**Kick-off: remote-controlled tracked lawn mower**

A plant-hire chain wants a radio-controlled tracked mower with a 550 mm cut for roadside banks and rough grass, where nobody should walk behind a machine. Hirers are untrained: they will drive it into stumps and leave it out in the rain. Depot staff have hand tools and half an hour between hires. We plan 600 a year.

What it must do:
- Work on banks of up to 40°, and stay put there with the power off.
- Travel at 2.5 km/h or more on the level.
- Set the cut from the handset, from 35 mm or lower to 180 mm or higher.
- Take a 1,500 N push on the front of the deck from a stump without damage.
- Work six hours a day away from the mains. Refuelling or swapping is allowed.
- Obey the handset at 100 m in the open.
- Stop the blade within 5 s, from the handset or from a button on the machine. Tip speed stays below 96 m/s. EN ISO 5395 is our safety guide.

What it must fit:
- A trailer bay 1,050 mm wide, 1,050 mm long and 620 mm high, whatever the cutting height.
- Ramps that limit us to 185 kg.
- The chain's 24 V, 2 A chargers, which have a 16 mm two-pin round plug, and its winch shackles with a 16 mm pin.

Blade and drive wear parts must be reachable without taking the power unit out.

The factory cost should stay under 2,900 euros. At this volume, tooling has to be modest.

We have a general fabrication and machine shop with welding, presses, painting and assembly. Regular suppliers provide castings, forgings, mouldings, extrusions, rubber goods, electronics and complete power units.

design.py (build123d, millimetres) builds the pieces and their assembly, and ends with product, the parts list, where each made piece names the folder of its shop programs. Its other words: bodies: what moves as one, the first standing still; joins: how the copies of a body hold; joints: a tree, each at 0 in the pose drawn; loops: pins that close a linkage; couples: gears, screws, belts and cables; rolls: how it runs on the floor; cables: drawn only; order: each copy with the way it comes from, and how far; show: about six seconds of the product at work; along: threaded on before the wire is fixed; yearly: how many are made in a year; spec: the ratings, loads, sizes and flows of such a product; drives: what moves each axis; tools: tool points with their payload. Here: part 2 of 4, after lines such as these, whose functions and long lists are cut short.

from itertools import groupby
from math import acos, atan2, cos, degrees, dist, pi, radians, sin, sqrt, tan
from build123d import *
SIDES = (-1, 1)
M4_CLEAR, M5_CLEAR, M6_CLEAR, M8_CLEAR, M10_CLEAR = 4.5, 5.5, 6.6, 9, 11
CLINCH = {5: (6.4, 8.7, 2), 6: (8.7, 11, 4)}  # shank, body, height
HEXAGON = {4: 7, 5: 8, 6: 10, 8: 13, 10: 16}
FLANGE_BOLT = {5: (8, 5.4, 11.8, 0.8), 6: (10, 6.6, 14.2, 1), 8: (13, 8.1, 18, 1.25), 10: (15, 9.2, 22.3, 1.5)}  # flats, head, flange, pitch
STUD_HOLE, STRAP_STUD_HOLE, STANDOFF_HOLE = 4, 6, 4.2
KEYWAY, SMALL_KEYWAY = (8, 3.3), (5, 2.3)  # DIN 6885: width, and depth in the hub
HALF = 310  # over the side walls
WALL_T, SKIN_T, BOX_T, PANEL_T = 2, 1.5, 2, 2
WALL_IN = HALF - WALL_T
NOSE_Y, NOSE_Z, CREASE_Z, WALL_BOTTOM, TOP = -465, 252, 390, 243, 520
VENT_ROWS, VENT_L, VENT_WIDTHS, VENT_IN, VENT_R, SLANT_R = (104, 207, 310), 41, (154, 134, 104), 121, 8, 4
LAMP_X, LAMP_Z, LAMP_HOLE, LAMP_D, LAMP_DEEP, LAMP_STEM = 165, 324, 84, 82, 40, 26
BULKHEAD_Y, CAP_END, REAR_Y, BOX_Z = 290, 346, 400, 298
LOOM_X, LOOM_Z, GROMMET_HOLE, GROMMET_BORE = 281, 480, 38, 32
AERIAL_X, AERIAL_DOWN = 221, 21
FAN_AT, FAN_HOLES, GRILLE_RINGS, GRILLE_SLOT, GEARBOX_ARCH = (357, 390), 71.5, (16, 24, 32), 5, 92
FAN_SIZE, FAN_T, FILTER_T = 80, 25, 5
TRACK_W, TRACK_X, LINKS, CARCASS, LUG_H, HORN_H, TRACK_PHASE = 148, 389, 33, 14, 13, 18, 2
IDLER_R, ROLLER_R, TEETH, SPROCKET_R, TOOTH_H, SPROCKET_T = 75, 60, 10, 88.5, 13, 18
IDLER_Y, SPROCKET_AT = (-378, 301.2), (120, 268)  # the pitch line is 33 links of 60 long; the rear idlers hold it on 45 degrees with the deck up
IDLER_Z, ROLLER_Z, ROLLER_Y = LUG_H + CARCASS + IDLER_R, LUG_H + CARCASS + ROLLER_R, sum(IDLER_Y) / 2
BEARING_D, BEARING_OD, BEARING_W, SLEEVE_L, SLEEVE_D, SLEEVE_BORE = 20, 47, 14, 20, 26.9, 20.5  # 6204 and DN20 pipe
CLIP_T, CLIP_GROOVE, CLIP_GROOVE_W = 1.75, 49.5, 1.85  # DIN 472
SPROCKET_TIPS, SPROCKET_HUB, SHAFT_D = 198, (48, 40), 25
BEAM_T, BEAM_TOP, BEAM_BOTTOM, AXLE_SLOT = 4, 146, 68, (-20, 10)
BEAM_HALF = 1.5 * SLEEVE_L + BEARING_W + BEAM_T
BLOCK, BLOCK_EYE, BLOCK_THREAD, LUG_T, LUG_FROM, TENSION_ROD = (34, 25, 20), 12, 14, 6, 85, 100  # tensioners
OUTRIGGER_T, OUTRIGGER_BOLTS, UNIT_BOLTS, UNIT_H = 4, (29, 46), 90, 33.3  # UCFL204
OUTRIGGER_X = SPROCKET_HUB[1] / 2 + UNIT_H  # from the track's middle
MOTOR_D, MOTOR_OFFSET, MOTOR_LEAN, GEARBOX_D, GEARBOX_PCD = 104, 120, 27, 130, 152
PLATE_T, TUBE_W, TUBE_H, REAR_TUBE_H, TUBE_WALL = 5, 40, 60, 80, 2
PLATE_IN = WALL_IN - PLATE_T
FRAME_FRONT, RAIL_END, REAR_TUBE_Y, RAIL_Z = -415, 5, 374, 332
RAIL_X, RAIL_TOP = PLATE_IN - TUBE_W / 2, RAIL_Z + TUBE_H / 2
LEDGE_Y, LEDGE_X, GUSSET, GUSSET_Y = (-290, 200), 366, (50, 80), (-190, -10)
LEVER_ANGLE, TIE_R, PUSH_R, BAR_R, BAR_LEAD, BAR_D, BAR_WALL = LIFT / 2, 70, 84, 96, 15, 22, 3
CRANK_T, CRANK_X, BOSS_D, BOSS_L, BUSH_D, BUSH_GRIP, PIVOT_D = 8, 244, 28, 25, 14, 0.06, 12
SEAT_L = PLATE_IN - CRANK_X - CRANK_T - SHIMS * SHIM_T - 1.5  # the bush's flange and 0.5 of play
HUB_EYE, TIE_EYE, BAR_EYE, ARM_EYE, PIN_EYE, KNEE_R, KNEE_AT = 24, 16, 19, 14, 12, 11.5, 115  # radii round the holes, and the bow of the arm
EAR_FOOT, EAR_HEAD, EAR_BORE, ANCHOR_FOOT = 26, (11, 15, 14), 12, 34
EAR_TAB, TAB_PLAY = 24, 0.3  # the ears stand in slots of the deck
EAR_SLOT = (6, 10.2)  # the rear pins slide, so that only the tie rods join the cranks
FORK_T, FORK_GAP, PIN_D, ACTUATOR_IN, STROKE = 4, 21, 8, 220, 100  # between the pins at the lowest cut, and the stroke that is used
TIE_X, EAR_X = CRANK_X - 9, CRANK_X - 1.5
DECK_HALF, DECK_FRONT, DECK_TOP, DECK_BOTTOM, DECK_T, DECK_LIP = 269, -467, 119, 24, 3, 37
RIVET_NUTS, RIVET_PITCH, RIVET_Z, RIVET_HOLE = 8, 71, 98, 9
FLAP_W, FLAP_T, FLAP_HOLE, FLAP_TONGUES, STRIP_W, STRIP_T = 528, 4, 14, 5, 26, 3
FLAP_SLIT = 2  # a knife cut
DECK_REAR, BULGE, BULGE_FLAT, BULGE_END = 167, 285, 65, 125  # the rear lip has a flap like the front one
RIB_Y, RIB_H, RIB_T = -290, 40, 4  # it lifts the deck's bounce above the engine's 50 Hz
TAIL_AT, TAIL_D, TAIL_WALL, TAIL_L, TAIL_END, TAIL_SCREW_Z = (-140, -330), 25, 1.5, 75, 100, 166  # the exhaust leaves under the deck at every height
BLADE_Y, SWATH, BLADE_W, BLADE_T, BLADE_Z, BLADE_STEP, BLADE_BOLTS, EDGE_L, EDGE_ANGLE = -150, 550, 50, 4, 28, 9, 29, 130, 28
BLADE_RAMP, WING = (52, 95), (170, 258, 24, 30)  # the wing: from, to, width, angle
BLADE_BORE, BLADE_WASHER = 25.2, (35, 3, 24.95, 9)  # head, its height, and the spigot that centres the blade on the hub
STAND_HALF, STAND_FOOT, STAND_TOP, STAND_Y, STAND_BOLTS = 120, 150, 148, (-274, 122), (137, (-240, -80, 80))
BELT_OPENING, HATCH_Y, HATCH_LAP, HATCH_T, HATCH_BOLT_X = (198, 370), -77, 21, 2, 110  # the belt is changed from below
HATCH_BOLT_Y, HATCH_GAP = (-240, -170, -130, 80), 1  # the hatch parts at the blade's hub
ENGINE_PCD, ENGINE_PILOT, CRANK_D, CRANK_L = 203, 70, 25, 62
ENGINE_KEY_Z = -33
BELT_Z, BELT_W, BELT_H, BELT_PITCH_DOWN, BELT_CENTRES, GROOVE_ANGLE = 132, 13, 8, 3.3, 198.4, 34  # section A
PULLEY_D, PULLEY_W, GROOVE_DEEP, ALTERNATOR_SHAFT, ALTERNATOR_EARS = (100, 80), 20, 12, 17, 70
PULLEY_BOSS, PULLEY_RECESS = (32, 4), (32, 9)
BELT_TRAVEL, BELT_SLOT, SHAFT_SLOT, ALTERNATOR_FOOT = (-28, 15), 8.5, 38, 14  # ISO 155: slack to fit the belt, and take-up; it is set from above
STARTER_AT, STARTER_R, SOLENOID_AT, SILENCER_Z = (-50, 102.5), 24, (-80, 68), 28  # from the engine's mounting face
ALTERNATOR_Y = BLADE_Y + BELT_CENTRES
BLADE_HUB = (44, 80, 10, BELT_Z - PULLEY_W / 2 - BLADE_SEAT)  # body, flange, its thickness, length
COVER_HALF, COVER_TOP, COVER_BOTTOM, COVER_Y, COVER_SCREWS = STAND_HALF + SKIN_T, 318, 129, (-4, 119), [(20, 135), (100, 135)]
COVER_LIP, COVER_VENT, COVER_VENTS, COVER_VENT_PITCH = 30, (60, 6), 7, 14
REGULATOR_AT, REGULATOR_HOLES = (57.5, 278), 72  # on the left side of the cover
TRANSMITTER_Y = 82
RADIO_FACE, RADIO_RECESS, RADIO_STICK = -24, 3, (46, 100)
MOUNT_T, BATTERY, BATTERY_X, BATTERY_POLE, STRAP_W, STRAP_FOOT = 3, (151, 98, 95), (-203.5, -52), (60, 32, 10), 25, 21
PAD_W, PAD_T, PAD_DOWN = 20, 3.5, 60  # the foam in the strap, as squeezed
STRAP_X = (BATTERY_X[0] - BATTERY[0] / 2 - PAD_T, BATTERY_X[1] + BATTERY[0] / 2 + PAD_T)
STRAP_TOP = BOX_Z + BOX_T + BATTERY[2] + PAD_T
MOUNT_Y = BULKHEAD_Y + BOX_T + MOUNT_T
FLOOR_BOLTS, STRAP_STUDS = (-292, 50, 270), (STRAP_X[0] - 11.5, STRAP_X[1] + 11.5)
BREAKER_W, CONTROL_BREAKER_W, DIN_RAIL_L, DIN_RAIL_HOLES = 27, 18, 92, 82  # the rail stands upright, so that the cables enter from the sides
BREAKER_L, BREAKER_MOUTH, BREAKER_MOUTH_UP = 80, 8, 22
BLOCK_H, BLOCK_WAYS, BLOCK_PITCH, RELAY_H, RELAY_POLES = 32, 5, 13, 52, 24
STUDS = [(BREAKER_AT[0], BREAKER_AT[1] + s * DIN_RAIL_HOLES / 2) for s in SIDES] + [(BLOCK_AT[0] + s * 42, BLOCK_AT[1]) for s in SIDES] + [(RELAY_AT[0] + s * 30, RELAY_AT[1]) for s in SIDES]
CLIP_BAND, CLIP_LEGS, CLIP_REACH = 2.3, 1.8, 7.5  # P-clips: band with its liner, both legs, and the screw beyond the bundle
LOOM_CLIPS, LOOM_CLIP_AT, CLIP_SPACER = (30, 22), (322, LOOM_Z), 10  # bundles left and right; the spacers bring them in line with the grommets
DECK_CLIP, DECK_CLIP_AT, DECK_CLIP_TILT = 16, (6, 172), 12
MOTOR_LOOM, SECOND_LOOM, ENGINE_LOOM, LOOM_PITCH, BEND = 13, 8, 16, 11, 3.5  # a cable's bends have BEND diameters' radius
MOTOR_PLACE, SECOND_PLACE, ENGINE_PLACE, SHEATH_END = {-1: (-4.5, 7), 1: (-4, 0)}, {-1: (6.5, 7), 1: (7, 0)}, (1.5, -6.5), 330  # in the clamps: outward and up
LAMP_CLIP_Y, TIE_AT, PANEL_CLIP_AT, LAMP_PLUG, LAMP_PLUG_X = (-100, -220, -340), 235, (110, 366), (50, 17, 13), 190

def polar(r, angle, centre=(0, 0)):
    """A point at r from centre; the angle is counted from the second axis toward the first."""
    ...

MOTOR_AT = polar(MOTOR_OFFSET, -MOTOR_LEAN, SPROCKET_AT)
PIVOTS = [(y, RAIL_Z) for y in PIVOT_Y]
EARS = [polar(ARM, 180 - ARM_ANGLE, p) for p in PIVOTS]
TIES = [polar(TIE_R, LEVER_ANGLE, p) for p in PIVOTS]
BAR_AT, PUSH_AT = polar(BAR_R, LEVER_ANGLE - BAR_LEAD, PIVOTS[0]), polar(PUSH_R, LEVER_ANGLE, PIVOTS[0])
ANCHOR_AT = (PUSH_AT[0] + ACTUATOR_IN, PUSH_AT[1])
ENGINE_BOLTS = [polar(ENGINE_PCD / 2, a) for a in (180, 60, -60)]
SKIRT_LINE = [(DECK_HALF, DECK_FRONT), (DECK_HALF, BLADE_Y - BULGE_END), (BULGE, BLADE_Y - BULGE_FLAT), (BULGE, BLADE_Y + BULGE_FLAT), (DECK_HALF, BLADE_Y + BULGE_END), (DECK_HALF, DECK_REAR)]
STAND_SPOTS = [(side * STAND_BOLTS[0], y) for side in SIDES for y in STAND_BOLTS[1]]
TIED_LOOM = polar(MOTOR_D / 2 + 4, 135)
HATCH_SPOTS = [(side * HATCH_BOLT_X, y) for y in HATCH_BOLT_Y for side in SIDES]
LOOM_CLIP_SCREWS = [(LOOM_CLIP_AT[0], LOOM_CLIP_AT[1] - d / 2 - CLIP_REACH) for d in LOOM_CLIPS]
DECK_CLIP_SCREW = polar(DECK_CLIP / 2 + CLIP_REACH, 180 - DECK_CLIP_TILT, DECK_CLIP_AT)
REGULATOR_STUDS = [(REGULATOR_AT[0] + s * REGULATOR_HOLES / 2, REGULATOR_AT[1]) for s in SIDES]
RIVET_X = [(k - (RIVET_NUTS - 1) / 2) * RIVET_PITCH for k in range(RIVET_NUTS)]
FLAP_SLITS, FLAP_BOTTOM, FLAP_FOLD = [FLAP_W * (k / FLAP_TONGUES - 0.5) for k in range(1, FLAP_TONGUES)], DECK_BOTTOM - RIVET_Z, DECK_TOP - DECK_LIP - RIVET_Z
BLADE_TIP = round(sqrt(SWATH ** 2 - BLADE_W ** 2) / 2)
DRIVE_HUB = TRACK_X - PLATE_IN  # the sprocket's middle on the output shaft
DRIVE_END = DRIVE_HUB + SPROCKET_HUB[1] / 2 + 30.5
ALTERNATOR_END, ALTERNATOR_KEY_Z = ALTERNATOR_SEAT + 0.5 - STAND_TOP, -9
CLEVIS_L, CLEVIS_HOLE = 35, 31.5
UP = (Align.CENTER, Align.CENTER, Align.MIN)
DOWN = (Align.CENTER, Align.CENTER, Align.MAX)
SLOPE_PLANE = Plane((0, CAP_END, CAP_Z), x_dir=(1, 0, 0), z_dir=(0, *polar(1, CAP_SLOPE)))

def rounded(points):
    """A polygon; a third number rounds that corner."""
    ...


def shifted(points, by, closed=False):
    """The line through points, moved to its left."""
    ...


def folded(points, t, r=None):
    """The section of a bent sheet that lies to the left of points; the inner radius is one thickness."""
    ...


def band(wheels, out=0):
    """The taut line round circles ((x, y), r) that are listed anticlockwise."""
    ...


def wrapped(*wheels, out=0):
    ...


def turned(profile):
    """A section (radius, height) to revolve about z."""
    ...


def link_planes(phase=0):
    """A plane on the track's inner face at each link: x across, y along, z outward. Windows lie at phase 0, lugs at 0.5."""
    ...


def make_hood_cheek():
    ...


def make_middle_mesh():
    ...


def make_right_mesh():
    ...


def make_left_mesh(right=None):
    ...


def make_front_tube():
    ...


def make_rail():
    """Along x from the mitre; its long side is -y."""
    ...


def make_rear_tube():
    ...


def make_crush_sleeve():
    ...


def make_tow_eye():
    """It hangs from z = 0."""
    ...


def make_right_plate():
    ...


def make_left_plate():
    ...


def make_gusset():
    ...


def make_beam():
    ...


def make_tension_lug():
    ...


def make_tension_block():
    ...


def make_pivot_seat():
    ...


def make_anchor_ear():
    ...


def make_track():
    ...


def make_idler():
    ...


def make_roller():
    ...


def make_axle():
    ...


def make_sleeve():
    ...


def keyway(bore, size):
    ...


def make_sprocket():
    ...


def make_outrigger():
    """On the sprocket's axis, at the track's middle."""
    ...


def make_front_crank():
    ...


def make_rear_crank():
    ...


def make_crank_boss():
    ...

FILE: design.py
def make_push_ear():
    bar = (BAR_AT[0] - PUSH_AT[0], BAR_AT[1] - PUSH_AT[1])
    with BuildPart() as ear:
        with BuildSketch(Plane.YZ):
            add(wrapped(((0, 0), PIN_EYE), (bar, BAR_EYE - 2)))
            Circle(PIN_D / 2 + 0.15, mode=Mode.SUBTRACT)
            with Locations(bar):
                Circle(BAR_D / 2 + 0.15, mode=Mode.SUBTRACT)
        extrude(amount=FORK_T / 2, both=True)
    return ear.part


# ---- Deck


def make_deck():
    bottom, bulge = DECK_TOP - DECK_LIP, shifted(SKIRT_LINE, DECK_T)[1:-1]
    with BuildPart() as deck:
        with BuildSketch(Plane.YZ):
            add(folded([(DECK_REAR, bottom), (DECK_REAR, DECK_TOP), (DECK_FRONT, DECK_TOP), (DECK_FRONT, bottom)], DECK_T))
        extrude(amount=DECK_HALF - DECK_T, both=True)
        with BuildSketch(Plane.XY.offset(DECK_TOP)):
            add(rounded(bulge + [(-x, y) for x, y in bulge[::-1]]))
        extrude(amount=-DECK_T)
        with BuildSketch(Plane.XY.offset(DECK_TOP)):
            with Locations((0, HATCH_Y)):
                RectangleRounded(*BELT_OPENING, 12)
            with Locations(*HATCH_SPOTS):
                Circle(CLINCH[6][0] / 2)
            with Locations(*STAND_SPOTS):
                Circle(M6_CLEAR / 2)
            with Locations(*[(side * (EAR_X - CRANK_T / 2), y) for side in SIDES for y, _ in EARS]):
                Rectangle(CRANK_T + TAB_PLAY, EAR_TAB + TAB_PLAY)
            with Locations(TAIL_AT):
                Circle(TAIL_D / 2 + 2.5)
        extrude(amount=-DECK_T, mode=Mode.SUBTRACT)
        with BuildSketch(Plane.XZ.offset(-DECK_FRONT)):
            with Locations(*[(x, RIVET_Z) for x in RIVET_X]):
                Circle(RIVET_HOLE / 2)
        extrude(amount=DECK_FRONT - DECK_REAR, mode=Mode.SUBTRACT)
    return deck.part


def make_deck_rib():
    with BuildPart() as rib:
        Box(2 * (DECK_HALF - DECK_T), RIB_T, RIB_H)
    return rib.part


def make_flap():
    """About the middle of its row of bolts. Its holes clear the rivet nuts' heads, and its tongues swing between the skirts."""
    with BuildPart() as flap:
        with BuildSketch():
            with Locations((0, (STRIP_W / 2 + FLAP_BOTTOM) / 2)):
                RectangleRounded(FLAP_W, STRIP_W / 2 - FLAP_BOTTOM, FLAP_T)
            with Locations(*[(x, 0) for x in RIVET_X]):
                Circle(FLAP_HOLE / 2, mode=Mode.SUBTRACT)
            with Locations(*[(x, FLAP_BOTTOM) for x in FLAP_SLITS]):
                SlotOverall(2 * (FLAP_FOLD - FLAP_BOTTOM), FLAP_SLIT, rotation=90, mode=Mode.SUBTRACT)
        extrude(amount=FLAP_T)
    return flap.part


def make_flap_strip():
    with BuildPart() as strip:
        with BuildSketch():
            RectangleRounded(FLAP_W, STRIP_W, 6)
            with Locations(*[(x, 0) for x in RIVET_X]):
                Circle(M6_CLEAR / 2, mode=Mode.SUBTRACT)
        extrude(amount=STRIP_T)
    return strip.part


def hatch(way):
    """The part of the belt's cover ahead of the blade's hub or behind it; each comes off with the blade in place."""
    with BuildPart() as plate:
        with BuildSketch():
            with Locations((0, HATCH_Y)):
                RectangleRounded(BELT_OPENING[0] + 2 * HATCH_LAP, BELT_OPENING[1] + 2 * HATCH_LAP, HATCH_LAP)
            with Locations((0, BLADE_Y)):
                Circle(BLADE_HUB[0] / 2 + 3, mode=Mode.SUBTRACT)
            with Locations(*HATCH_SPOTS):
                Circle(M6_CLEAR / 2, mode=Mode.SUBTRACT)
        extrude(amount=HATCH_T)
        split(bisect_by=Plane((0, BLADE_Y + way * HATCH_GAP / 2, 0), z_dir=(0, way, 0)))
    return plate.part


def make_front_hatch():
    return hatch(-1)


def make_belt_hatch():
    return hatch(1)


def make_tail_pipe():
    with BuildPart() as pipe:
        with BuildSketch():
            Circle(TAIL_D / 2)
            Circle(TAIL_D / 2 - TAIL_WALL, mode=Mode.SUBTRACT)
        extrude(amount=TAIL_L)
        with BuildSketch(Plane.XZ):
            with Locations((0, TAIL_SCREW_Z - TAIL_END)):
                Circle(M4_CLEAR / 2)
        extrude(amount=TAIL_D, mode=Mode.SUBTRACT)
    return pipe.part


def make_skirt():
    """The right one, about its mid height; turned over it is the left."""
    middle = (DECK_TOP + DECK_BOTTOM) / 2
    with BuildPart() as skirt:
        extrude(folded(SKIRT_LINE, DECK_T), amount=DECK_TOP - middle, both=True)
    return skirt.part


def deck_ear(slotted):
    rise = EARS[0][1] - DECK_TOP
    with BuildPart() as ear:
        with BuildSketch(Plane.YZ):
            add(rounded([(-EAR_FOOT, -rise), (EAR_FOOT, -rise), EAR_HEAD, (-EAR_HEAD[0], *EAR_HEAD[1:])]))
            with Locations((0, -rise - DECK_T / 2)):
                Rectangle(EAR_TAB, DECK_T)
            if slotted:
                SlotCenterToCenter(*EAR_SLOT, mode=Mode.SUBTRACT)
            else:
                Circle(EAR_BORE / 2, mode=Mode.SUBTRACT)
        extrude(amount=CRANK_T / 2, both=True)
    return ear.part


def make_deck_ear():
    return deck_ear(False)


def make_slotted_ear():
    return deck_ear(True)


def make_stand():
    (front, rear), hat = STAND_Y, [(STAND_FOOT, DECK_TOP + DECK_T), (STAND_HALF, DECK_TOP + DECK_T), (STAND_HALF, STAND_TOP)]
    with BuildPart() as stand:
        with BuildSketch(Plane.XZ.offset(2 * DECK_T - rear)):
            add(folded(hat + [(-x, z) for x, z in hat[::-1]], DECK_T))
        extrude(amount=rear - front - 4 * DECK_T)
        with BuildSketch(Plane.YZ):
            add(folded([(rear, DECK_TOP + 2), (rear, STAND_TOP), (front, STAND_TOP), (front, DECK_TOP + 2)], DECK_T))
        extrude(amount=STAND_HALF - 2 * DECK_T - 4, both=True)
        with BuildSketch(Plane.XY.offset(STAND_TOP)):
            with Locations((0, BLADE_Y)):
                Circle(ENGINE_PILOT / 2 + 0.25)
                with Locations(*ENGINE_BOLTS):
                    Circle(M8_CLEAR / 2)
            with Locations((0, ALTERNATOR_Y + sum(BELT_TRAVEL) / 2)):  # slots to tension the belt; they hold the bolts' square necks
                SlotCenterToCenter(BELT_TRAVEL[1] - BELT_TRAVEL[0], SHAFT_SLOT, rotation=90)
                with GridLocations(2 * ALTERNATOR_EARS, 0, 2, 1):
                    Rectangle(BELT_SLOT, BELT_TRAVEL[1] - BELT_TRAVEL[0] + BELT_SLOT)
        extrude(amount=-DECK_T, mode=Mode.SUBTRACT)
        with BuildSketch(Plane.YZ):
            with Locations(*COVER_SCREWS):
                Circle(CLINCH[5][0] / 2)
        extrude(amount=STAND_HALF, both=True, mode=Mode.SUBTRACT)
        with Locations(*[(x, y, DECK_TOP) for x, y in STAND_SPOTS]):
            Cylinder(CLINCH[6][0] / 2, 10, mode=Mode.SUBTRACT)
    return stand.part


def make_alternator_cover():
    (front, rear), hat = COVER_Y, [(COVER_HALF, COVER_BOTTOM), (COVER_HALF, COVER_TOP)]
    with BuildPart() as cover:
        with BuildSketch(Plane.XZ.offset(2 * SKIN_T - rear)):
            add(folded(hat + [(-x, z) for x, z in hat[::-1]], SKIN_T))
        extrude(amount=rear - front - 2 * SKIN_T)
        with BuildSketch(Plane.YZ):
            add(folded([(rear, COVER_TOP - COVER_LIP), (rear, COVER_TOP), (front, COVER_TOP)], SKIN_T))
        extrude(amount=COVER_HALF - 2 * SKIN_T - 2, both=True)
        with BuildSketch(Plane.YZ):
            with Locations(((front + rear) / 2, COVER_TOP - COVER_VENT[0])):
                with GridLocations(COVER_VENT_PITCH, 0, COVER_VENTS, 1):
                    SlotOverall(*COVER_VENT, rotation=90)
            with Locations(*COVER_SCREWS):
                Circle(M5_CLEAR / 2)
        extrude(amount=COVER_HALF, mode=Mode.SUBTRACT)
        with BuildSketch(Plane.YZ):
            with Locations(*COVER_SCREWS, DECK_CLIP_SCREW):
                Circle(M5_CLEAR / 2)
            with Locations(*REGULATOR_STUDS):
                Circle(STUD_HOLE / 2)
        extrude(amount=-COVER_HALF, mode=Mode.SUBTRACT)
    return cover.part


def pulley_rim(pitch_d):
    """From the upper edge through the groove to the lower edge."""
    r, bottom = pitch_d / 2 + BELT_PITCH_DOWN, BELT_W / 2 - GROOVE_DEEP * tan(radians(GROOVE_ANGLE / 2))
    return [(r, PULLEY_W / 2), (r, BELT_W / 2), (r - GROOVE_DEEP, bottom), (r - GROOVE_DEEP, -bottom), (r, -BELT_W / 2), (r, -PULLEY_W / 2)]


def make_engine_pulley():
    bore, half = CRANK_D / 2, PULLEY_W / 2
    with BuildPart() as pulley:
        revolve(turned([(bore, half - 0.5), (bore + 0.5, half), *pulley_rim(PULLEY_D[0]), (bore, -half)]), Axis.Z)
        extrude(keyway(CRANK_D, KEYWAY), amount=PULLEY_W, both=True, mode=Mode.SUBTRACT)
    return pulley.part


def make_alternator_pulley():
    bore, half, top = ALTERNATOR_SHAFT / 2, PULLEY_W / 2, PULLEY_W / 2 + PULLEY_BOSS[1]
    recess = [(PULLEY_RECESS[0] / 2, -half), (PULLEY_RECESS[0] / 2, PULLEY_RECESS[1] - half), (bore, PULLEY_RECESS[1] - half)]
    with BuildPart() as pulley:
        revolve(turned([(bore, top - 0.5), (bore + 0.5, top), (PULLEY_BOSS[0] / 2, top), (PULLEY_BOSS[0] / 2, half), *pulley_rim(PULLEY_D[1]), *recess]), Axis.Z)
        extrude(keyway(ALTERNATOR_SHAFT, SMALL_KEYWAY), amount=PULLEY_W, both=True, mode=Mode.SUBTRACT)
    return pulley.part


def make_blade_hub():
    body, flange, thick, length = BLADE_HUB
    bore = CRANK_D / 2
    with BuildPart() as hub:
        revolve(turned([(bore, 0), (flange / 2, 0), (flange / 2, thick), (body / 2, thick, 2), (body / 2, length), (bore + 0.5, length), (bore, length - 0.5)]), Axis.Z)
        extrude(keyway(CRANK_D, KEYWAY), amount=length, mode=Mode.SUBTRACT)
        with GridLocations(2 * BLADE_BOLTS, 0, 2, 1):
            Cylinder(8 / 2, thick, align=UP, mode=Mode.SUBTRACT)
    return hub.part


def make_blade():
    """It turns clockwise seen from above; z = 0 is the cutting plane. Formed soft, hardened, then ground sharp and into balance."""
    line, half = [(BLADE_TIP, 0), (BLADE_RAMP[1], 0), (BLADE_RAMP[0], BLADE_STEP)], BLADE_W / 2
    with BuildPart() as blade:
        extrude(Plane.XZ * folded([(-x, z) for x, z in line] + line[::-1], BLADE_T, 2 * BLADE_T), amount=half, both=True)
        for turn in (0, 180):
            across = Plane.YZ.rotated((0, 0, turn))
            with BuildSketch(across.offset(WING[0])):
                add(folded([(half - 5, 0), (half + 5, 0), polar(WING[2], 90 - WING[3], (half + 5, 0))], BLADE_T, 2 * BLADE_T))
            extrude(amount=WING[1] - WING[0])
            with BuildSketch(across.offset(BLADE_TIP - EDGE_L)):
                add(rounded([(-half, 0), (-half + BLADE_T / tan(radians(EDGE_ANGLE)), BLADE_T), (-half, BLADE_T)]))
            extrude(amount=EDGE_L, mode=Mode.SUBTRACT)
        Cylinder(BLADE_BORE / 2, 60, mode=Mode.SUBTRACT)
        with GridLocations(2 * BLADE_BOLTS, 0, 2, 1):
            Cylinder(M8_CLEAR / 2, 60, mode=Mode.SUBTRACT)
    return blade.part


def make_blade_washer():
    """z = 0 bears on the blade; the spigot passes it into the hub's bore."""
    head, high, spigot, length = BLADE_WASHER
    bore = M10_CLEAR / 2
    with BuildPart() as washer:
        revolve(turned([(bore, -high), (head / 2, -high), (head / 2, 0), (spigot / 2, 0), (spigot / 2, length - 1), (spigot / 2 - 1, length), (bore, length)]), Axis.Z)
    return washer.part



def ring(outer, inner, length, start=0):
    with BuildPart() as part:
        with BuildSketch(Plane.XY.offset(start)):
            Circle(outer / 2)
            Circle(inner / 2, mode=Mode.SUBTRACT)
        extrude(amount=length)
    return part.part


def make_gearbox():
    """z = 0 seats on the side plate; the motor lies toward +x."""
    with BuildPart() as case:
        extrude(wrapped(((0, 0), 88), ((MOTOR_OFFSET, 0), 34)), amount=12, dir=(0, 0, -1))
        revolve(turned([(0, 0), (GEARBOX_D / 2, 0), (GEARBOX_D / 2, 42, 8), (30, 42, 3), (30, 54, 2), (0, 54)]), Axis.Z)
        with Locations((0, 0, 10)):
            Cylinder(32.2 / 2, 50, align=UP, mode=Mode.SUBTRACT)
        with PolarLocations(GEARBOX_PCD / 2, 4, 45):
            Cylinder(8 / 2, 12, align=DOWN, mode=Mode.SUBTRACT)
    return case.part


def make_motor_flange():
    with BuildPart() as flange:
        revolve(turned([(0, -12), (MOTOR_D / 2 + 2, -12, 2), (MOTOR_D / 2 + 2, -22), (0, -22)]), Axis.Z)
    return flange.part


def make_motor_can():
    with BuildPart() as can:
        with Locations((0, 0, -22)):
            Cylinder(MOTOR_D / 2, 76, align=DOWN)
    return can.part


def make_motor_brake():
    r = MOTOR_D / 2 + 2
    with BuildPart() as brake:
        revolve(turned([(0, -98), (r, -98), (r, -110, 2), (r - 7, -110), (r - 7, -119, 3), (0, -119)]), Axis.Z)
        with Locations((0, 0, -119)):
            with PolarLocations(30, 6):
                Cylinder(9, 3, align=UP, mode=Mode.SUBTRACT)
        with BuildSketch(Plane.XY.offset(-116)):  # hand release, for towing
            with Locations((r, 0)):
                SlotOverall(44, 12)
        extrude(amount=4)
    return brake.part


def make_drive_shaft():
    shoulder, step = DRIVE_HUB - SPROCKET_HUB[1] / 2, DRIVE_HUB + SPROCKET_HUB[1] / 2 - 0.5
    r = SHAFT_D / 2 - 0.01
    with BuildPart() as shaft:
        revolve(turned([(0, 10), (16, 10), (16, shoulder), (r, shoulder), (r, step - 0.5), (r - 0.5, step), (10, step), (10, DRIVE_END - 1), (9, DRIVE_END), (4, DRIVE_END), (4, DRIVE_END - 20), (0, DRIVE_END - 20)]), Axis.Z)
        with BuildSketch(Plane((SHAFT_D / 2 - 4, 0, DRIVE_HUB), x_dir=(0, 0, 1), z_dir=(1, 0, 0))):
            SlotOverall(32, 8)
        extrude(amount=5, mode=Mode.SUBTRACT)
    return shaft.part


def make_unit_housing():
    with BuildPart() as housing:
        with BuildSketch():
            for way in SIDES:
                add(wrapped(((0, 0), 30), ((way * UNIT_BOLTS / 2, 0), 11.5)))
        extrude(amount=12)
        Cylinder(30, 25.5, align=UP)
        fillet(housing.edges().group_by(Axis.Z)[-1], 2)
        Cylinder(47 / 2, 30, align=UP, mode=Mode.SUBTRACT)
        with GridLocations(UNIT_BOLTS, 0, 2, 1):
            Cylinder(6, 12, align=UP, mode=Mode.SUBTRACT)
    return housing.part


def make_circlip():
    with BuildPart() as clip:
        with BuildSketch():
            Circle(CLIP_GROOVE / 2)
            with Locations((0, 1)):
                Circle(21.3, mode=Mode.SUBTRACT)
            with Locations((-6.5, 20), (6.5, 20)):
                Circle(3.5)
                Circle(1.25, mode=Mode.SUBTRACT)
            with Locations((0, 22)):
                Rectangle(6.4, 10, mode=Mode.SUBTRACT)
        extrude(amount=CLIP_T)
    return clip.part


def make_engine_block():
    """z = 0 is the mounting face; the cylinder points to the front."""
    with BuildPart() as block:
        revolve(turned([(0, -4), (ENGINE_PILOT / 2, -4), (ENGINE_PILOT / 2, 0), (82, 0), (88, 25, 10), (88, 120), (0, 120)]), Axis.Z)
        for spot in ENGINE_BOLTS:
            extrude(wrapped(((0, 0), 40), (spot, 14)), amount=22, dir=(0, 0, 1))
        with BuildSketch(Plane.XZ.offset(60)):
            with Locations((0, 70)):
                RectangleRounded(80, 80, 25)
        extrude(amount=172)
        with BuildSketch(*[Plane.XZ.offset(y) for y in range(95, 200, 10)]):
            with Locations((0, 70)):
                RectangleRounded(112, 94, 14)
        extrude(amount=2.5)
        with Locations((0, -217, 70)):
            Box(104, 30, 94)  # cylinder head
        with Locations((0, -180, 80)):
            Box(140, 30, 30)  # inlet and exhaust stubs
        with Locations(Plane((-72, 20, 50), z_dir=(-80, 0, 105))):
            Cylinder(11, 132, align=UP)  # oil filler tube
        with Locations((0, 0, -4)):
            Cylinder(32.2 / 2, 64, align=UP, mode=Mode.SUBTRACT)
        with Locations(*ENGINE_BOLTS):
            Cylinder(8 / 2, 22, align=UP, mode=Mode.SUBTRACT)
    return block.part


def make_engine_shroud():
    with BuildPart() as shroud:
        for z, r, nose in ((120, 112, (-150, 62)), (152, 112, (-150, 62)), (174, 105, (-115, 58)), (190, 88, (-48, 50))):
            with BuildSketch(Plane.XY.offset(z)):
                add(wrapped(((0, 0), r), ((0, nose[0]), nose[1])))
        loft(ruled=True)
    return shroud.part


def make_flywheel_cover():
    with BuildPart() as cover:
        revolve(turned([(0, 190), (73, 190), (71, 222, 14), (30, 230, 60), (0, 230)]), Axis.Z)
        with Locations((0, 0, 216)):
            with PolarLocations(47, 24):
                Box(24, 4.5, 20, align=UP, mode=Mode.SUBTRACT)
    return cover.part


def make_fuel_tank():
    """On the engine's right, away from the silencer and the alternator."""
    with BuildPart() as tank:
        with Locations((117.5, 10, 60)):
            Box(95, 200, 122, align=UP)
        fillet(tank.edges(), 18)
        with Locations((122, 70, 180)):
            Cylinder(26, 26, align=UP)  # filler cap
        extrude(Plane.XY.offset(119) * wrapped(((0, 0), 113), ((0, -150), 63)), amount=100, dir=(0, 0, 1), mode=Mode.SUBTRACT)
        Cylinder(88, 120, align=UP, mode=Mode.SUBTRACT)
    return tank.part


def make_starter_motor():
    """It hangs under the shroud, where its pinion meets the flywheel, and clears the alternator when that is slid forward."""
    with BuildPart() as motor:
        with Locations((*STARTER_AT, 120)):
            Cylinder(STARTER_R, 80, align=DOWN)
        fillet(motor.edges().group_by(Axis.Z)[0], 3)
    return motor.part


def make_brake_solenoid():
    """It holds the flywheel's spring brake off while the engine may run."""
    with BuildPart() as solenoid:
        with Locations((*SOLENOID_AT, 120)):
            Cylinder(17, 40, align=DOWN)
        fillet(solenoid.edges().group_by(Axis.Z)[0], 3)
    return solenoid.part


def make_air_filter():
    with BuildPart() as box:
        with Locations((125.5, -165, 75)):
            Box(111, 130, 84)
        fillet(box.edges(), 14)
        with Locations((125.5, -165, 117)):
            with GridLocations(16, 0, 5, 1):
                Box(6, 80, 4, mode=Mode.SUBTRACT)
    return box.part


def make_silencer():
    with BuildPart() as box:
        with Locations((-125.5, -160, SILENCER_Z)):
            Box(111, 140, 88, align=UP)
        fillet(box.edges().filter_by(Axis.Y), 25)
        with Locations((-125.5, -160, 116)):
            with GridLocations(0, 14, 1, 8):
                Box(50, 6, 6, mode=Mode.SUBTRACT)
        with Locations((TAIL_AT[0], TAIL_AT[1] - BLADE_Y, SILENCER_Z)):  # outlet
            Cylinder(TAIL_D / 2 - TAIL_WALL - 0.1, 20, align=DOWN)
            Cylinder(TAIL_D / 2 - TAIL_WALL - 2, 20, align=DOWN, mode=Mode.SUBTRACT)
        with Locations(Plane((TAIL_AT[0], TAIL_AT[1] - BLADE_Y, TAIL_SCREW_Z - STAND_TOP), z_dir=(0, -1, 0))):
            with Locations((0, 0, TAIL_D / 2 - TAIL_WALL - 1)):
                Cylinder(3.5, 4, align=DOWN)  # weld nut
            Cylinder(4 / 2, TAIL_D, align=UP, mode=Mode.SUBTRACT)
    return box.part


def make_valve_cover():
    with BuildPart() as cover:
        with BuildSketch(Plane.XZ.offset(232)):
            with Locations((0, 70)):
                RectangleRounded(84, 80, 18)
        extrude(amount=32, taper=10)
        fillet(cover.edges().group_by(Axis.Y)[0], 6)
    return cover.part


def make_dipstick():
    with BuildPart() as cap:
        with Locations(Plane((-72, 20, 50), z_dir=(-80, 0, 105)).offset(132)):
            Cylinder(17, 14, align=UP)
            Box(8, 32, 26, align=UP)
    return cap.part


def make_crankshaft():
    shoulder, r = BELT_Z + PULLEY_W / 2 - STAND_TOP, CRANK_D / 2 - 0.01
    with BuildPart() as shaft:
        revolve(turned([(0, 60), (16, 60), (16, shoulder), (r, shoulder), (r, 1 - CRANK_L), (r - 1, -CRANK_L), (9.525 / 2, -CRANK_L), (9.525 / 2, 30 - CRANK_L), (0, 30 - CRANK_L)]), Axis.Z)
        with BuildSketch(Plane((CRANK_D / 2 - 4, 0, ENGINE_KEY_Z), x_dir=(0, 0, 1), z_dir=(1, 0, 0))):
            SlotOverall(50, 8)
        extrude(amount=5, mode=Mode.SUBTRACT)
    return shaft.part


def make_alternator():
    with BuildPart() as body:
        with BuildSketch():
            for way in SIDES:
                add(wrapped(((0, 0), 56), ((way * ALTERNATOR_EARS, 0), 13)))
        extrude(amount=ALTERNATOR_FOOT)
        revolve(turned([(0, ALTERNATOR_FOOT), (54, ALTERNATOR_FOOT), (54, 35), (57, 35), (57, 115), (54, 115), (54, 145, 10), (0, 145)]), Axis.Z)
        with Locations((0, 0, 40)):
            with PolarLocations(57, 20):
                Box(6, 5, 70, align=UP, mode=Mode.SUBTRACT)
        Cylinder(24.2 / 2, 60, align=UP, mode=Mode.SUBTRACT)
        with GridLocations(2 * ALTERNATOR_EARS, 0, 2, 1):
            Cylinder(M8_CLEAR / 2, ALTERNATOR_FOOT, align=UP, mode=Mode.SUBTRACT)
    return body.part


def make_alternator_shaft():
    shoulder, r = BELT_Z + PULLEY_W / 2 + PULLEY_BOSS[1] - STAND_TOP, ALTERNATOR_SHAFT / 2 - 0.01
    with BuildPart() as shaft:
        revolve(turned([(0, 60), (12, 60), (12, shoulder), (r, shoulder), (r, ALTERNATOR_END + 0.5), (r - 0.5, ALTERNATOR_END), (3, ALTERNATOR_END), (3, ALTERNATOR_END + 18), (0, ALTERNATOR_END + 18)]), Axis.Z)
        with BuildSketch(Plane((ALTERNATOR_SHAFT / 2 - 3, 0, ALTERNATOR_KEY_Z), x_dir=(0, 0, 1), z_dir=(1, 0, 0))):
            SlotOverall(12, 5)
        extrude(amount=4, mode=Mode.SUBTRACT)
    return shaft.part

def make_belt():
    path = Wire(band([((0, 0), PULLEY_D[0] / 2), ((0, BELT_CENTRES), PULLEY_D[1] / 2)]))
    across, narrow = Plane(path @ 0, x_dir=(path % 0).cross(Vector(0, 0, 1)), z_dir=path % 0), BELT_W / 2 - BELT_H * tan(radians(GROOVE_ANGLE / 2))
    with BuildPart() as belt:
        sweep(across * rounded([(BELT_PITCH_DOWN, -BELT_W / 2), (BELT_PITCH_DOWN, BELT_W / 2), (BELT_PITCH_DOWN - BELT_H, narrow), (BELT_PITCH_DOWN - BELT_H, -narrow)]), path=path)
    return belt.part


def make_actuator_housing():
    with BuildPart() as housing:
        with BuildSketch(Plane.XY.offset(14)):
            with Locations((-19, 0)):
                SlotCenterToCenter(38, 44)
        extrude(amount=30)
        fillet(housing.edges().group_by(Axis.Z)[0] + housing.edges().group_by(Axis.Z)[-1], 2.5)
        Box(20, 20, 16, align=UP)
        Cylinder(10, 20, rotation=(90, 0, 0))
        Cylinder(PIN_D / 2 + 0.1, 20, rotation=(90, 0, 0), mode=Mode.SUBTRACT)
        with Locations((-34, 0, 9)):
            Cylinder(5, 12)  # socket of the lead
        revolve(turned([(0, 44), (16.5, 44), (16.5, 184), (18, 184), (18, 198), (0, 198)]), Axis.Z)
        with Locations((0, 0, 42)):
            Cylinder(10.15, ACTUATOR_IN, align=UP, mode=Mode.SUBTRACT)
    return housing.part


def make_actuator_motor():
    with BuildPart() as motor:
        with Locations((-38, 0, 44)):
            Cylinder(18, 72, align=UP)
        fillet(motor.edges().group_by(Axis.Z)[-1], 3)
    return motor.part


def make_actuator_rod():
    with BuildPart() as rod:
        with Locations((0, 0, 44)):
            Cylinder(10, ACTUATOR_IN - 34, align=UP)
        chamfer(rod.edges().group_by(Axis.Z)[-1], 2)
        with Locations((0, 0, ACTUATOR_IN)):
            Cylinder(PIN_D / 2 + 0.1, 20, rotation=(90, 0, 0), mode=Mode.SUBTRACT)
    return rod.part


def make_rod_end():
    with BuildPart() as end:
        Cylinder(13, 10.5, rotation=(90, 0, 0))
        revolve(turned([(0, -11), (4.5, -11), (7.5, -19), (7.5, -43), (0, -43)]), Axis.Z)
        with BuildSketch(Plane.XY.offset(-43)):
            RegularPolygon(17 / 2, 6, major_radius=False)
        extrude(amount=6.5)
        Sphere(9.56, mode=Mode.SUBTRACT)
        with Locations((0, 0, -43)):
            Cylinder(10 / 2, 22, align=UP, mode=Mode.SUBTRACT)
    return end.part


def make_rod_end_ball():
    with BuildPart() as ball:
        Sphere(9.525)
        Box(30, 14, 30, mode=Mode.INTERSECT)
        Cylinder(5, 20, rotation=(90, 0, 0), mode=Mode.SUBTRACT)
    return ball.part


def make_lamp_housing():
    """z = 0 is the nose's face; the stem points to -y."""
    drop = LAMP_Z - NOSE_Z - SKIN_T
    with BuildPart() as housing:
        revolve(turned([(0, -LAMP_DEEP), (LAMP_D / 2 - 6, -LAMP_DEEP, 8), (LAMP_D / 2, -12, 10), (LAMP_D / 2, -1), (36, -1), (36, -16), (0, -16)]), Axis.Z)
        with Locations(Plane((0, -drop, -LAMP_STEM), z_dir=(0, 1, 0))):
            Cylinder(10, drop - 30, align=UP)
            Cylinder(8 / 2, 13, align=DOWN)
    return housing.part


def make_lamp_reflector():
    with BuildPart() as reflector:
        with Locations((0, 0, -16)):
            Cylinder(36, 12, align=UP)
        with Locations((0, 0, -12)):
            with PolarLocations(25, 8, 22.5):
                Cone(2.5, 9, 8, align=UP, mode=Mode.SUBTRACT)
        with Locations((0, 0, -10)):
            Box(20, 18, 6, align=UP, mode=Mode.SUBTRACT)
    return reflector.part


def make_lamp_lens():
    with BuildPart() as lens:
        revolve(turned([(0, -4), (36, -4), (36, 2, 2), (18, 4.5, 100), (0, 4.5)]), Axis.Z)
    return lens.part


def make_transmitter_case():
    """It stands on z = 0 and faces -y."""
    with BuildPart() as case:
        extrude(Plane.XZ * rounded([(-78, 0, 12), (78, 0, 12), (78, 155, 10), (0, 174, 200), (-78, 155, 10)]), amount=-RADIO_FACE, both=True)
        fillet(case.edges().group_by(Axis.Y)[0] + case.edges().group_by(Axis.Y)[-1], 6)
        extrude(Plane.XZ.offset(-12) * rounded([(-36, 160), (36, 160), (24, 184, 5), (-24, 184, 5)]), amount=33, dir=(0, -1, 0))
        with BuildSketch(Plane.XZ.offset(-RADIO_FACE)):
            with Locations(*[(side * RADIO_STICK[0], RADIO_STICK[1]) for side in SIDES]):
                Circle(28)
            with Locations((0, 108)):
                RectangleRounded(30, 52, 3)
        extrude(amount=-8, mode=Mode.SUBTRACT)
        with BuildSketch(Plane.XZ.offset(-RADIO_FACE)):  # recesses for the switches
            for side in SIDES:
                add(rounded([(side * x, z, 2) for x, z in ((35, 133), (70, 133), (70, 148), (27, 153))]))
        extrude(amount=-RADIO_RECESS, mode=Mode.SUBTRACT)
    return case.part


def make_transmitter_gimbal():
    with BuildPart() as gimbal:
        revolve(turned([(0, -8), (28, -8), (28, 0), (25, 0), (20, -5), (7, -5), (2, 2), (2, 12), (4.5, 12), (4.5, 24, 1), (0, 24)]), Axis.Z)
    return gimbal.part


def make_transmitter_panel():
    with BuildPart() as panel:
        with BuildSketch(Plane.XY.offset(-8)):
            RectangleRounded(30, 52, 3)
        extrude(amount=7.5)
    return panel.part


def make_transmitter_badge():
    with BuildPart() as badge:
        extrude(rounded([(-21, -5, 2), (21, -5, 2), (17, 5, 2), (-17, 5, 2)]), amount=1.2)
    return badge.part


def make_transmitter_knob():
    with BuildPart() as knob:
        Cylinder(6, 9, align=UP)
        fillet(knob.edges().group_by(Axis.Z)[-1], 1.5)
    return knob.part


def make_transmitter_switch():
    with BuildPart() as switch:
        revolve(turned([(0, 0), (5, 0), (5, 2), (3, 2), (3, 5), (1.3, 5), (2, 17, 1.5), (0, 17)]), Axis.Z)
    return switch.part


def make_transmitter_handle():
    with BuildPart() as handle:
        with BuildLine(Plane.XZ) as path:
            FilletPolyline((-45, 135), (-45, 184), (45, 184), (45, 135), radius=8)
        sweep(Face(Wire.make_circle(2.5, Plane(path.line @ 0, z_dir=path.line % 0))), path=path.line)
        with Locations((-45, -2.5, 140), (45, -2.5, 140)):
            Box(8, 5, 12, align=(Align.CENTER, Align.MIN, Align.CENTER))
    return handle.part


def make_battery():
    with BuildPart() as battery:
        Box(*BATTERY, align=UP)
        fillet(battery.edges(), 2.5)
        with Locations(*[(side * BATTERY_POLE[0], BATTERY_POLE[1], BATTERY[2]) for side in SIDES]):
            Box(12, 12, BATTERY_POLE[2], align=UP)  # terminals
    return battery.part


def make_strap_pad():
    (left, right), low = STRAP_X, STRAP_TOP - PAD_DOWN
    outside = [(left, low), (left, STRAP_TOP, SKIN_T), (right, STRAP_TOP, SKIN_T), (right, low)]
    with BuildPart() as pad:
        extrude(Plane.XZ * rounded(outside + shifted(outside, -PAD_T)[::-1]), amount=PAD_W / 2, both=True)
    return pad.part


def make_regulator():
    with BuildPart() as regulator:
        Box(84, 50, 3, align=UP)
        Box(56, 64, 26, align=UP)
        with Locations((0, 0, 16)):
            with GridLocations(8, 0, 6, 1):
                Box(5, 64, 10, align=UP, mode=Mode.SUBTRACT)
        with GridLocations(REGULATOR_HOLES, 0, 2, 1):
            Cylinder(M4_CLEAR / 2, 3, align=UP, mode=Mode.SUBTRACT)
    return regulator.part


def make_din_rail():
    """EN 60715, 35 x 7.5."""
    with BuildPart() as rail:
        extrude(Plane.YZ * rounded([(-17.5, 7.5), (-17.5, 6.5), (-13.5, 6.5), (-13.5, 0), (13.5, 0), (13.5, 6.5), (17.5, 6.5), (17.5, 7.5), (12.5, 7.5), (12.5, 1), (-12.5, 1), (-12.5, 7.5)]), amount=DIN_RAIL_L / 2, both=True)
        with GridLocations(DIN_RAIL_HOLES, 0, 2, 1):
            Cylinder(M4_CLEAR / 2, 1, align=UP, mode=Mode.SUBTRACT)
    return rail.part


def make_breaker(width=BREAKER_W):
    half = [(17.5, 7.5), (17.5, 6.5), (16.8, 6.5), (17.8, 2.5), (BREAKER_L / 2, 2.5), (BREAKER_L / 2, 50), (22.5, 50), (22.5, 68), (4, 68), (4, 76)]
    with BuildPart() as breaker:
        extrude(Plane.YZ * rounded(half + [(-y, z) for y, z in half[::-1]]), amount=width / 2 - 0.1, both=True)
        with Locations(*[(0, way * BREAKER_L / 2, BREAKER_MOUTH_UP) for way in SIDES]):
            Box(width - 10, 2 * BREAKER_MOUTH, 16, mode=Mode.SUBTRACT)
    return breaker.part


def make_control_breaker():
    return make_breaker(CONTROL_BREAKER_W)


def make_terminal_block():
    with BuildPart() as block:
        Box(96, 24, 4, align=UP)
        Box(70, 40, BLOCK_H, align=UP)
        with GridLocations(84, 0, 2, 1):
            Cylinder(M4_CLEAR / 2, 4, align=UP, mode=Mode.SUBTRACT)
        with Locations((0, 0, BLOCK_H)):
            with GridLocations(BLOCK_PITCH, 0, BLOCK_WAYS, 1):
                Cylinder(4.5, 6, align=DOWN, mode=Mode.SUBTRACT)
    return block.part


def make_relay():
    with BuildPart() as relay:
        Box(72, 20, 2, align=UP)
        Box(46, 46, 42, align=UP)
        with GridLocations(60, 0, 2, 1):
            Cylinder(M4_CLEAR / 2, 2, align=UP, mode=Mode.SUBTRACT)
        with Locations((0, 0, RELAY_H)):
            with GridLocations(RELAY_POLES, 0, 2, 1):
                Cylinder(5, 10, align=DOWN)  # main terminals
    return relay.part


def slab(width, height, thickness):
    with BuildPart() as part:
        Box(width, height, thickness, align=UP)
    return part.part


def make_fan_frame():
    with BuildPart() as frame:
        with BuildSketch():
            RectangleRounded(FAN_SIZE, FAN_SIZE, 4)
            Circle(38.2, mode=Mode.SUBTRACT)
            with GridLocations(FAN_HOLES, FAN_HOLES, 2, 2):
                Circle(4.3 / 2, mode=Mode.SUBTRACT)
        extrude(amount=FAN_T)
        with BuildSketch():
            Circle(17.5)
            Rectangle(78, 4)
            Rectangle(4, 78)
        extrude(amount=3)
    return frame.part


def make_fan_rotor():
    with BuildPart() as rotor:
        with Locations((0, 0, 3)):
            Cylinder(17.5, 21, align=UP)
        with Locations((0, 0, 14)):
            with PolarLocations(26, 7):
                Box(20, 20, 1.2, rotation=(40, 0, 0))
    return rotor.part


def make_filter_frame():
    with BuildPart() as frame:
        with BuildSketch():
            RectangleRounded(FAN_SIZE, FAN_SIZE, 4)
            Circle(FAN_SIZE / 2 - 3, mode=Mode.SUBTRACT)
            with GridLocations(FAN_HOLES, FAN_HOLES, 2, 2):
                Circle(M4_CLEAR / 2, mode=Mode.SUBTRACT)
        extrude(amount=FILTER_T)
    return frame.part


def make_stop_body():
    with BuildPart() as body:
        revolve(turned([(0, 11), (14.75, 11, 1), (14.75, 0), (11, 0), (11, -17), (0, -17)]), Axis.Z)
    return body.part


def make_stop_head():
    with BuildPart() as head:
        revolve(turned([(0, 11), (10, 11), (10, 20), (20, 20, 1), (20, 35, 5), (8, 39, 30), (0, 39)]), Axis.Z)
    return head.part


def make_key_switch():
    with BuildPart() as switch:
        revolve(turned([(0, 11), (13, 11, 4), (14, 0), (9.5, 0), (9.5, -16), (8, -16), (8, -32), (0, -32)]), Axis.Z)
        extrude(Plane.YZ * rounded([(-4, 11), (4, 11), (6, 24, 4), (-6, 24, 4)]), amount=4, both=True)
    return switch.part


def make_aerial_base():
    with BuildPart() as base:
        revolve(turned([(0, 11), (13, 11, 4), (14, 0), (8, 0), (8, -10), (0, -10)]), Axis.Z)
    return base.part


def make_aerial():
    with BuildPart() as stub:
        revolve(turned([(0, 11), (5, 11), (4.2, 25, 3.5), (0, 25)]), Axis.Z)
    return stub.part


def make_charge_socket():
    """GX16, with its cap on."""
    with BuildPart() as socket:
        revolve(turned([(0, 13), (9, 13, 1.5), (9, 2), (9.5, 2), (9.5, 0), (8, 0), (8, -9), (6, -9), (6, -14), (0, -14)]), Axis.Z)
    return socket.part


def make_lamp_plug():
    """A mated pair along x, on its holder."""
    length, width, height = LAMP_PLUG
    with BuildPart() as plug:
        Box(length, width, height, align=UP)
        fillet(plug.edges().filter_by(Axis.X).group_by(Axis.Z)[-1], 5)
        with Locations((0, 0, height)):
            Box(14, 6, 3)  # latch
    return plug.part


def snap_in(bezel, body, depth):
    """A panel instrument with a bezel and two barbs behind the sheet."""
    with BuildPart() as part:
        Box(*bezel, align=UP)
        Box(*body, depth, align=DOWN)
        half = body[0] / 2
        extrude(Plane.XZ * rounded([(-half - 0.6, -PANEL_T), (half + 0.6, -PANEL_T), (half, -PANEL_T - 5), (-half, -PANEL_T - 5)]), amount=3, both=True)
    return part.part


def make_grommet():
    bore, hole = GROMMET_BORE / 2, GROMMET_HOLE / 2
    with BuildPart() as grommet:
        revolve(turned([(bore, 2.2, 1), (hole + 3.5, 2.2, 1.5), (hole + 3.5, 0), (hole, 0), (hole, -BOX_T), (hole + 2, -BOX_T), (hole, -BOX_T - 3), (bore, -BOX_T - 3, 1)]), Axis.Z)
    return grommet.part


def p_clip(d):
    """It lies on z = 0; the bundle runs along y, and the screw is at +x."""
    r, screw = d / 2 + CLIP_BAND, d / 2 + CLIP_REACH
    with BuildPart() as clip:
        with BuildSketch(Plane.XZ):
            with Locations((0, r)):
                Circle(r)
                Circle(d / 2, mode=Mode.SUBTRACT)
            Rectangle(screw + 6, CLIP_LEGS, align=Align.MIN)
        extrude(amount=6, both=True)
        with Locations((screw, 0)):
            Cylinder(5.3 / 2, CLIP_LEGS, align=UP, mode=Mode.SUBTRACT)
    return clip.part


def make_lamp_clip():
    with BuildPart() as clip:
        Box(16, 14, 1.5, align=UP)
        with BuildSketch(Plane.XZ):
            with Locations((0, 4)):
                Circle(3.7)
                Circle(2.5, mode=Mode.SUBTRACT)
        extrude(amount=4, both=True)
    return clip.part


def tie_round(big, small, spot):
    """A cable tie about x, round two bars side by side."""
    bundle = ((0, 0), big / 2), (spot, small / 2)
    with BuildPart() as strap:
        with BuildSketch(Plane.YZ):
            add(wrapped(*bundle, out=1.2))
            with Locations((-big / 2 - 3, 0)):
                Rectangle(5, 8)
            add(wrapped(*bundle), mode=Mode.SUBTRACT)
        extrude(amount=2.4, both=True)
    return strap.part


def make_cable_tie():
    """Round a track motor and the loom that lies along it."""
    return tie_round(MOTOR_D, SECOND_LOOM, TIED_LOOM)


def make_loom_tie():
    return tie_round(MOTOR_LOOM, SECOND_LOOM, (LOOM_PITCH, 0))


# ---- Fasteners: z = 0 bears on the work, and the shank points to -z


def shank(d, length):
    return turned([(0, 0), (d / 2, 0), (d / 2, 0.6 - length), (d / 2 - 0.6, -length), (0, -length)])


def hexagon(flats):
    with BuildSketch() as section:
        RegularPolygon(flats / 2, 6, major_radius=False)
    return section.sketch


def hex_bolt(d, length, flats, head, flange=None):
    with BuildPart() as bolt:
        extrude(hexagon(flats), amount=head)
        revolve(turned([(flats / 2, head), (flats, head), (flats, head - 0.29 * flats)]), Axis.Z, mode=Mode.SUBTRACT)
        if flange:
            revolve(turned([(0, 0), (flange / 2, 0), (flange / 2, 0.15 * d), (flats / 2 - 0.5, 0.3 * d), (0, 0.3 * d)]), Axis.Z)
        revolve(shank(d, length), Axis.Z)
    return bolt.part


def flange_bolt(d, length):
    return hex_bolt(d, length, *FLANGE_BOLT[d][:3])


def make_carriage_bolt():
    """ISO 8678 M8 x 30."""
    with BuildPart() as bolt:
        revolve(turned([(0, 0), (9, 0), (9, 1), (5, 4.8, 8), (0, 4.8)]), Axis.Z)
        Box(8.2, 8.2, 2.7, align=DOWN)
        revolve(shank(8, 30), Axis.Z)
    return bolt.part


def make_flange_nut():
    with BuildPart() as part:
        extrude(hexagon(HEXAGON[8]), amount=8)
        revolve(turned([(0, 0), (8.95, 0), (8.95, 1.2), (6, 2.4), (0, 2.4)]), Axis.Z)
        Cylinder(8 / 2, 8, align=UP, mode=Mode.SUBTRACT)
    return part.part


def button_screw(d, length):
    head, high, key = {3: (5.7, 1.65, 2), 4: (7.6, 2.2, 2.5), 5: (9.5, 2.75, 3)}[d]
    with BuildPart() as screw:
        revolve(turned([(0, 0), (head / 2, 0), (head / 2, 0.3 * high), (head / 3.4, high, head / 4), (0, high)]), Axis.Z)
        revolve(shank(d, length), Axis.Z)
        extrude(Plane.XY.offset(0.3 * high) * hexagon(key), amount=high, mode=Mode.SUBTRACT)
    return screw.part


def shoulder_screw(d, length, thread, thread_l, head, high):
    with BuildPart() as screw:
        revolve(turned([(0, 0), (d / 2 - 0.02, 0), (d / 2 - 0.02, length), (head / 2, length), (head / 2, length + high, 1), (0, length + high)]), Axis.Z)
        revolve(shank(thread, thread_l), Axis.Z)
        extrude(Plane.XY.offset(length + high - 4) * hexagon(d / 2), amount=4, mode=Mode.SUBTRACT)
    return screw.part


def nut(d, high, collar=0):
    with BuildPart() as part:
        extrude(hexagon(HEXAGON[d]), amount=high)
        if collar:
            Cylinder(0.47 * HEXAGON[d], high + collar, align=UP)
        Cylinder(d / 2, high + collar, align=UP, mode=Mode.SUBTRACT)
    return part.part


def stepped(bore, *steps):
    """A bush or insert from (diameter, from, to) steps."""
    with BuildPart() as part:
        for d, start, end in steps:
            with Locations((0, 0, start)):
                Cylinder(d / 2, end - start, align=UP)
        if bore:
            Cylinder(bore / 2, 200, mode=Mode.SUBTRACT)
    return part.part


def clinch_nut(d):
    hole, body, high = CLINCH[d]
    return stepped(d, (hole, -0.9, 0), (body, 0, high))


def key(width, height, length):
    with BuildPart() as part:
        with BuildSketch():
            SlotOverall(length, width)
        extrude(amount=height)
    return part.part


def make_clevis_pin():
    with BuildPart() as pin:
        Cylinder(7, 3, align=UP)
        revolve(shank(PIN_D, CLEVIS_L), Axis.Z)
        with Locations((0, 0, -CLEVIS_HOLE)):
            Cylinder(1, 10, rotation=(0, 90, 0), mode=Mode.SUBTRACT)
    return pin.part


def make_split_pin():
    """Along x through the clevis pin, with its legs opened."""
    half = [(-8, 0.8), (-7, 1.7), (-5.2, 1.7), (-4.1, 0.7), (4.2, 0.7), (7.8, 6.3), (8.5, 5.9), (4.8, 0.1)]
    with BuildPart() as pin:
        with BuildSketch():
            add(rounded(half + [(x, -y) for x, y in half[::-1]]))
            with Locations((-6.1, 0)):
                Circle(0.8, mode=Mode.SUBTRACT)
        extrude(amount=0.65, both=True)
    return pin.part


# ---- Places

X, Y, Z = Vector(1, 0, 0), Vector(0, 1, 0), Vector(0, 0, 1)


def at(point, axis=Z, x=None):
    """A piece's origin at point, with its z along axis."""
    return Location(Plane(point, x_dir=x or (X if abs(axis.Y) > 0.5 or abs(axis.Z) > 0.5 else Y), z_dir=axis))


def both(x, spots, way=1, x_dir=None):
    """Places on the left and then on the right; z points outward, or inward."""
    return [at((side * x, *spot), X * side * way, x_dir) for side in SIDES for spot in spots]


def on_mount(spot, lift=0):
    return at((spot[0], MOUNT_Y + lift, spot[1]), Y, -X)


def on_panel(spot, lift=PANEL_T):
    return at((spot[0], REAR_Y + lift, spot[1]), Y, -X)


def in_clip(side, place, y):
    """A point of a loom that runs straight through its clamp and the grommet."""
    return side * (WALL_IN - CLIP_SPACER - CLIP_BAND - LOOM_CLIPS[side > 0] / 2 + place[0]), y, LOOM_Z + place[1]


tooth = min(link_planes(), key=lambda p: dist((p.origin.Y, p.origin.Z), polar(SPROCKET_R, 20, SPROCKET_AT))).z_dir
TOWARD_MOTOR = Vector(0, *polar(1, -MOTOR_LEAN))
GEARBOXES, DRIVES = both(PLATE_IN, [SPROCKET_AT], x_dir=TOWARD_MOTOR), both(PLATE_IN, [SPROCKET_AT], x_dir=tooth)
MOTORS, UNITS = both(PLATE_IN, [MOTOR_AT]), both(TRACK_X + OUTRIGGER_X, [SPROCKET_AT], -1, Z)
IDLERS = both(TRACK_X, [(y, IDLER_Z) for y in IDLER_Y])
AXLES = IDLERS + both(TRACK_X, [(ROLLER_Y, ROLLER_Z)])
FLIPS = (Location(), Rot(180, 0, 0))  # the outer and the inner end of an axle
BEARINGS = [axle * flip * Pos(0, 0, SLEEVE_L / 2) for axle in AXLES for flip in FLIPS]
TENSIONERS = [at((side * (TRACK_X + face * BEAM_HALF), y, IDLER_Z), X * side * face, Y * -way) for side in SIDES for way, y in zip(SIDES, IDLER_Y) for face in (1, -1)]
ALONG_BLOCK = Pos(0, 0, BLOCK[2] / 2) * Rot(0, 90, 0)
ACTUATORS = [at((side * RAIL_X, *ANCHOR_AT), -Y, -Z) for side in SIDES]
FORK_X = [side * RAIL_X + way * (FORK_GAP + FORK_T) / 2 for side in SIDES for way in SIDES]
CLEVISES = both(RAIL_X + FORK_GAP / 2 + FORK_T, [ANCHOR_AT, PUSH_AT], x_dir=Z)
ROD_ENDS = [at((side * TIE_X, *tie), Y * way, Z) for side in SIDES for way, tie in zip(SIDES, TIES)]
BOSS_X = CRANK_X + CRANK_T - BOSS_L / 2
ENGINE, ALTERNATOR = Pos(0, BLADE_Y, STAND_TOP), Pos(0, ALTERNATOR_Y, STAND_TOP)
IN_KEYWAY = Location(Plane((0, 0, 0), x_dir=Z, z_dir=X))
LAMPS = [at((side * LAMP_X, NOSE_Y, LAMP_Z), -Y) for side in SIDES]
RADIO = Pos(0, TRANSMITTER_Y, COVER_TOP)
on_radio = lambda x, z, y=RADIO_FACE: RADIO * at((x, y, z), -Y)
FAN = at((WALL_IN - FILTER_T, *FAN_AT), -X)
FAN_SPOTS = [(FAN_AT[0] + a * FAN_HOLES / 2, FAN_AT[1] + b * FAN_HOLES / 2) for a in SIDES for b in SIDES]
AERIAL, UPRIGHT = Location(SLOPE_PLANE) * Pos(AERIAL_X, AERIAL_DOWN), Rot(0, 0, 90)
LIPS = [at((0, DECK_FRONT, RIVET_Z), -Y), at((0, DECK_REAR, RIVET_Z), Y, -X)]
SEATS = both(PLATE_IN - SEAT_L, PIVOTS, -1)
DECK_LOOM_WAY = Vector(0, *polar(1, -90 - DECK_CLIP_TILT))
# Outside the box the motor loom and the second loom run side by side from the first of these corners to the second
LOOM_RUNS = {side: (Vector(in_clip(side, MOTOR_PLACE[side], y)), Vector(foot)) for side, y, foot in ((-1, 240, (-262, 200, 410)), (1, 255, (254, 214, 412)))}
LOOM_TIES = [Location(Plane(a + (b - a) * 0.6, x_dir=b - a, z_dir=(b - a).cross(X * side))) for side, (a, b) in LOOM_RUNS.items()]
SLANT_ROWS = [s + VENT_L / 2 - 38 for s in VENT_ROWS]
CLIP_SCREWS = [((side * HALF, *spot), X * side) for side, spot in zip(SIDES, LOOM_CLIP_SCREWS)] + [((-STAND_HALF, *DECK_CLIP_SCREW), X)]
STUD_SEATS = [on_mount(spot, -MOUNT_T) for spot in STUDS] + [at((-STAND_HALF, *spot), -X) for spot in REGULATOR_STUDS]
STUD_TOPS = [MOUNT_T + t for t in (1, 1, 4, 4, 2, 2)] + [SKIN_T + 3] * 2  # the sheet and the foot under each nut

if __name__ == "__main__":
    cheek, gusset, beam, rail, lug, block = make_hood_cheek(), make_gusset(), make_beam(), make_rail(), make_tension_lug(), make_tension_block()
    middle_mesh, right_mesh = make_middle_mesh(), make_right_mesh()
    left_mesh, track, idler, roller, axle, sleeve = make_left_mesh(right_mesh), make_track(), make_idler(), make_roller(), make_axle(), make_sleeve()
    sprocket, outrigger, seat, anchor_ear, push_ear = make_sprocket(), make_outrigger(), make_pivot_seat(), make_anchor_ear(), make_push_ear()
    front_crank, rear_crank, boss, skirt = make_front_crank(), make_rear_crank(), make_crank_boss(), make_skirt()
    copies = lambda piece, places: [place * piece for place in places]
    assembly = Compound(children=[
        Pos(0, FRAME_FRONT + TUBE_W / 2, RAIL_Z) * make_front_tube(),  # Front tube-1
        *copies(rail, [at((side * RAIL_X, FRAME_FRONT + TUBE_W / 2, RAIL_Z), Z * side, Y) for side in SIDES]),  # Rail
        Pos(0, REAR_TUBE_Y, BOX_Z - REAR_TUBE_H / 2) * make_rear_tube(),  # Rear tube-1
        *copies(make_crush_sleeve(), [Pos(x, REAR_TUBE_Y, BOX_Z - REAR_TUBE_H) for x in FLOOR_BOLTS]),  # Crush sleeve
        Pos(0, REAR_TUBE_Y, BOX_Z - REAR_TUBE_H) * make_tow_eye(),  # Tow eye-1
        Location() * make_left_plate(),  # Left side plate-1
        Location() * make_right_plate(),  # Right side plate-1
        *copies(gusset, [at((side * WALL_IN, y, BEAM_TOP + PLATE_T), Z, X * side) for side in SIDES for y in GUSSET_Y]),  # Gusset
        *copies(beam, [Pos(side * TRACK_X, 0, 0) for side in SIDES]),  # Track beam
        *copies(lug, [t * Pos(LUG_FROM, 0, 0) * IN_KEYWAY for t in TENSIONERS]),  # Tension lug
        *copies(seat, SEATS),  # Pivot seat
        *copies(anchor_ear, [Pos(x, *ANCHOR_AT) for x in FORK_X]),  # Anchor ear
        *copies(idler, IDLERS),  # Idler
        *copies(roller, AXLES[4:]),  # Roller
        *copies(axle, AXLES),  # Axle
        *copies(sleeve, [a * Pos(0, 0, k * (SLEEVE_L + BEARING_W)) for a in AXLES for k in (0, 1, -1)]),  # Sleeve
        *copies(ring(28.6, BEARING_D, BEARING_W), BEARINGS),  # Wheel bearing inner ring
        *copies(ring(BEARING_OD, 28.8, BEARING_W), BEARINGS),  # Wheel bearing outer ring
        *copies(make_circlip(), [b * Pos(0, 0, BEARING_W + 0.05) for b in BEARINGS]),  # Circlip
        *copies(block, TENSIONERS),  # Tension block
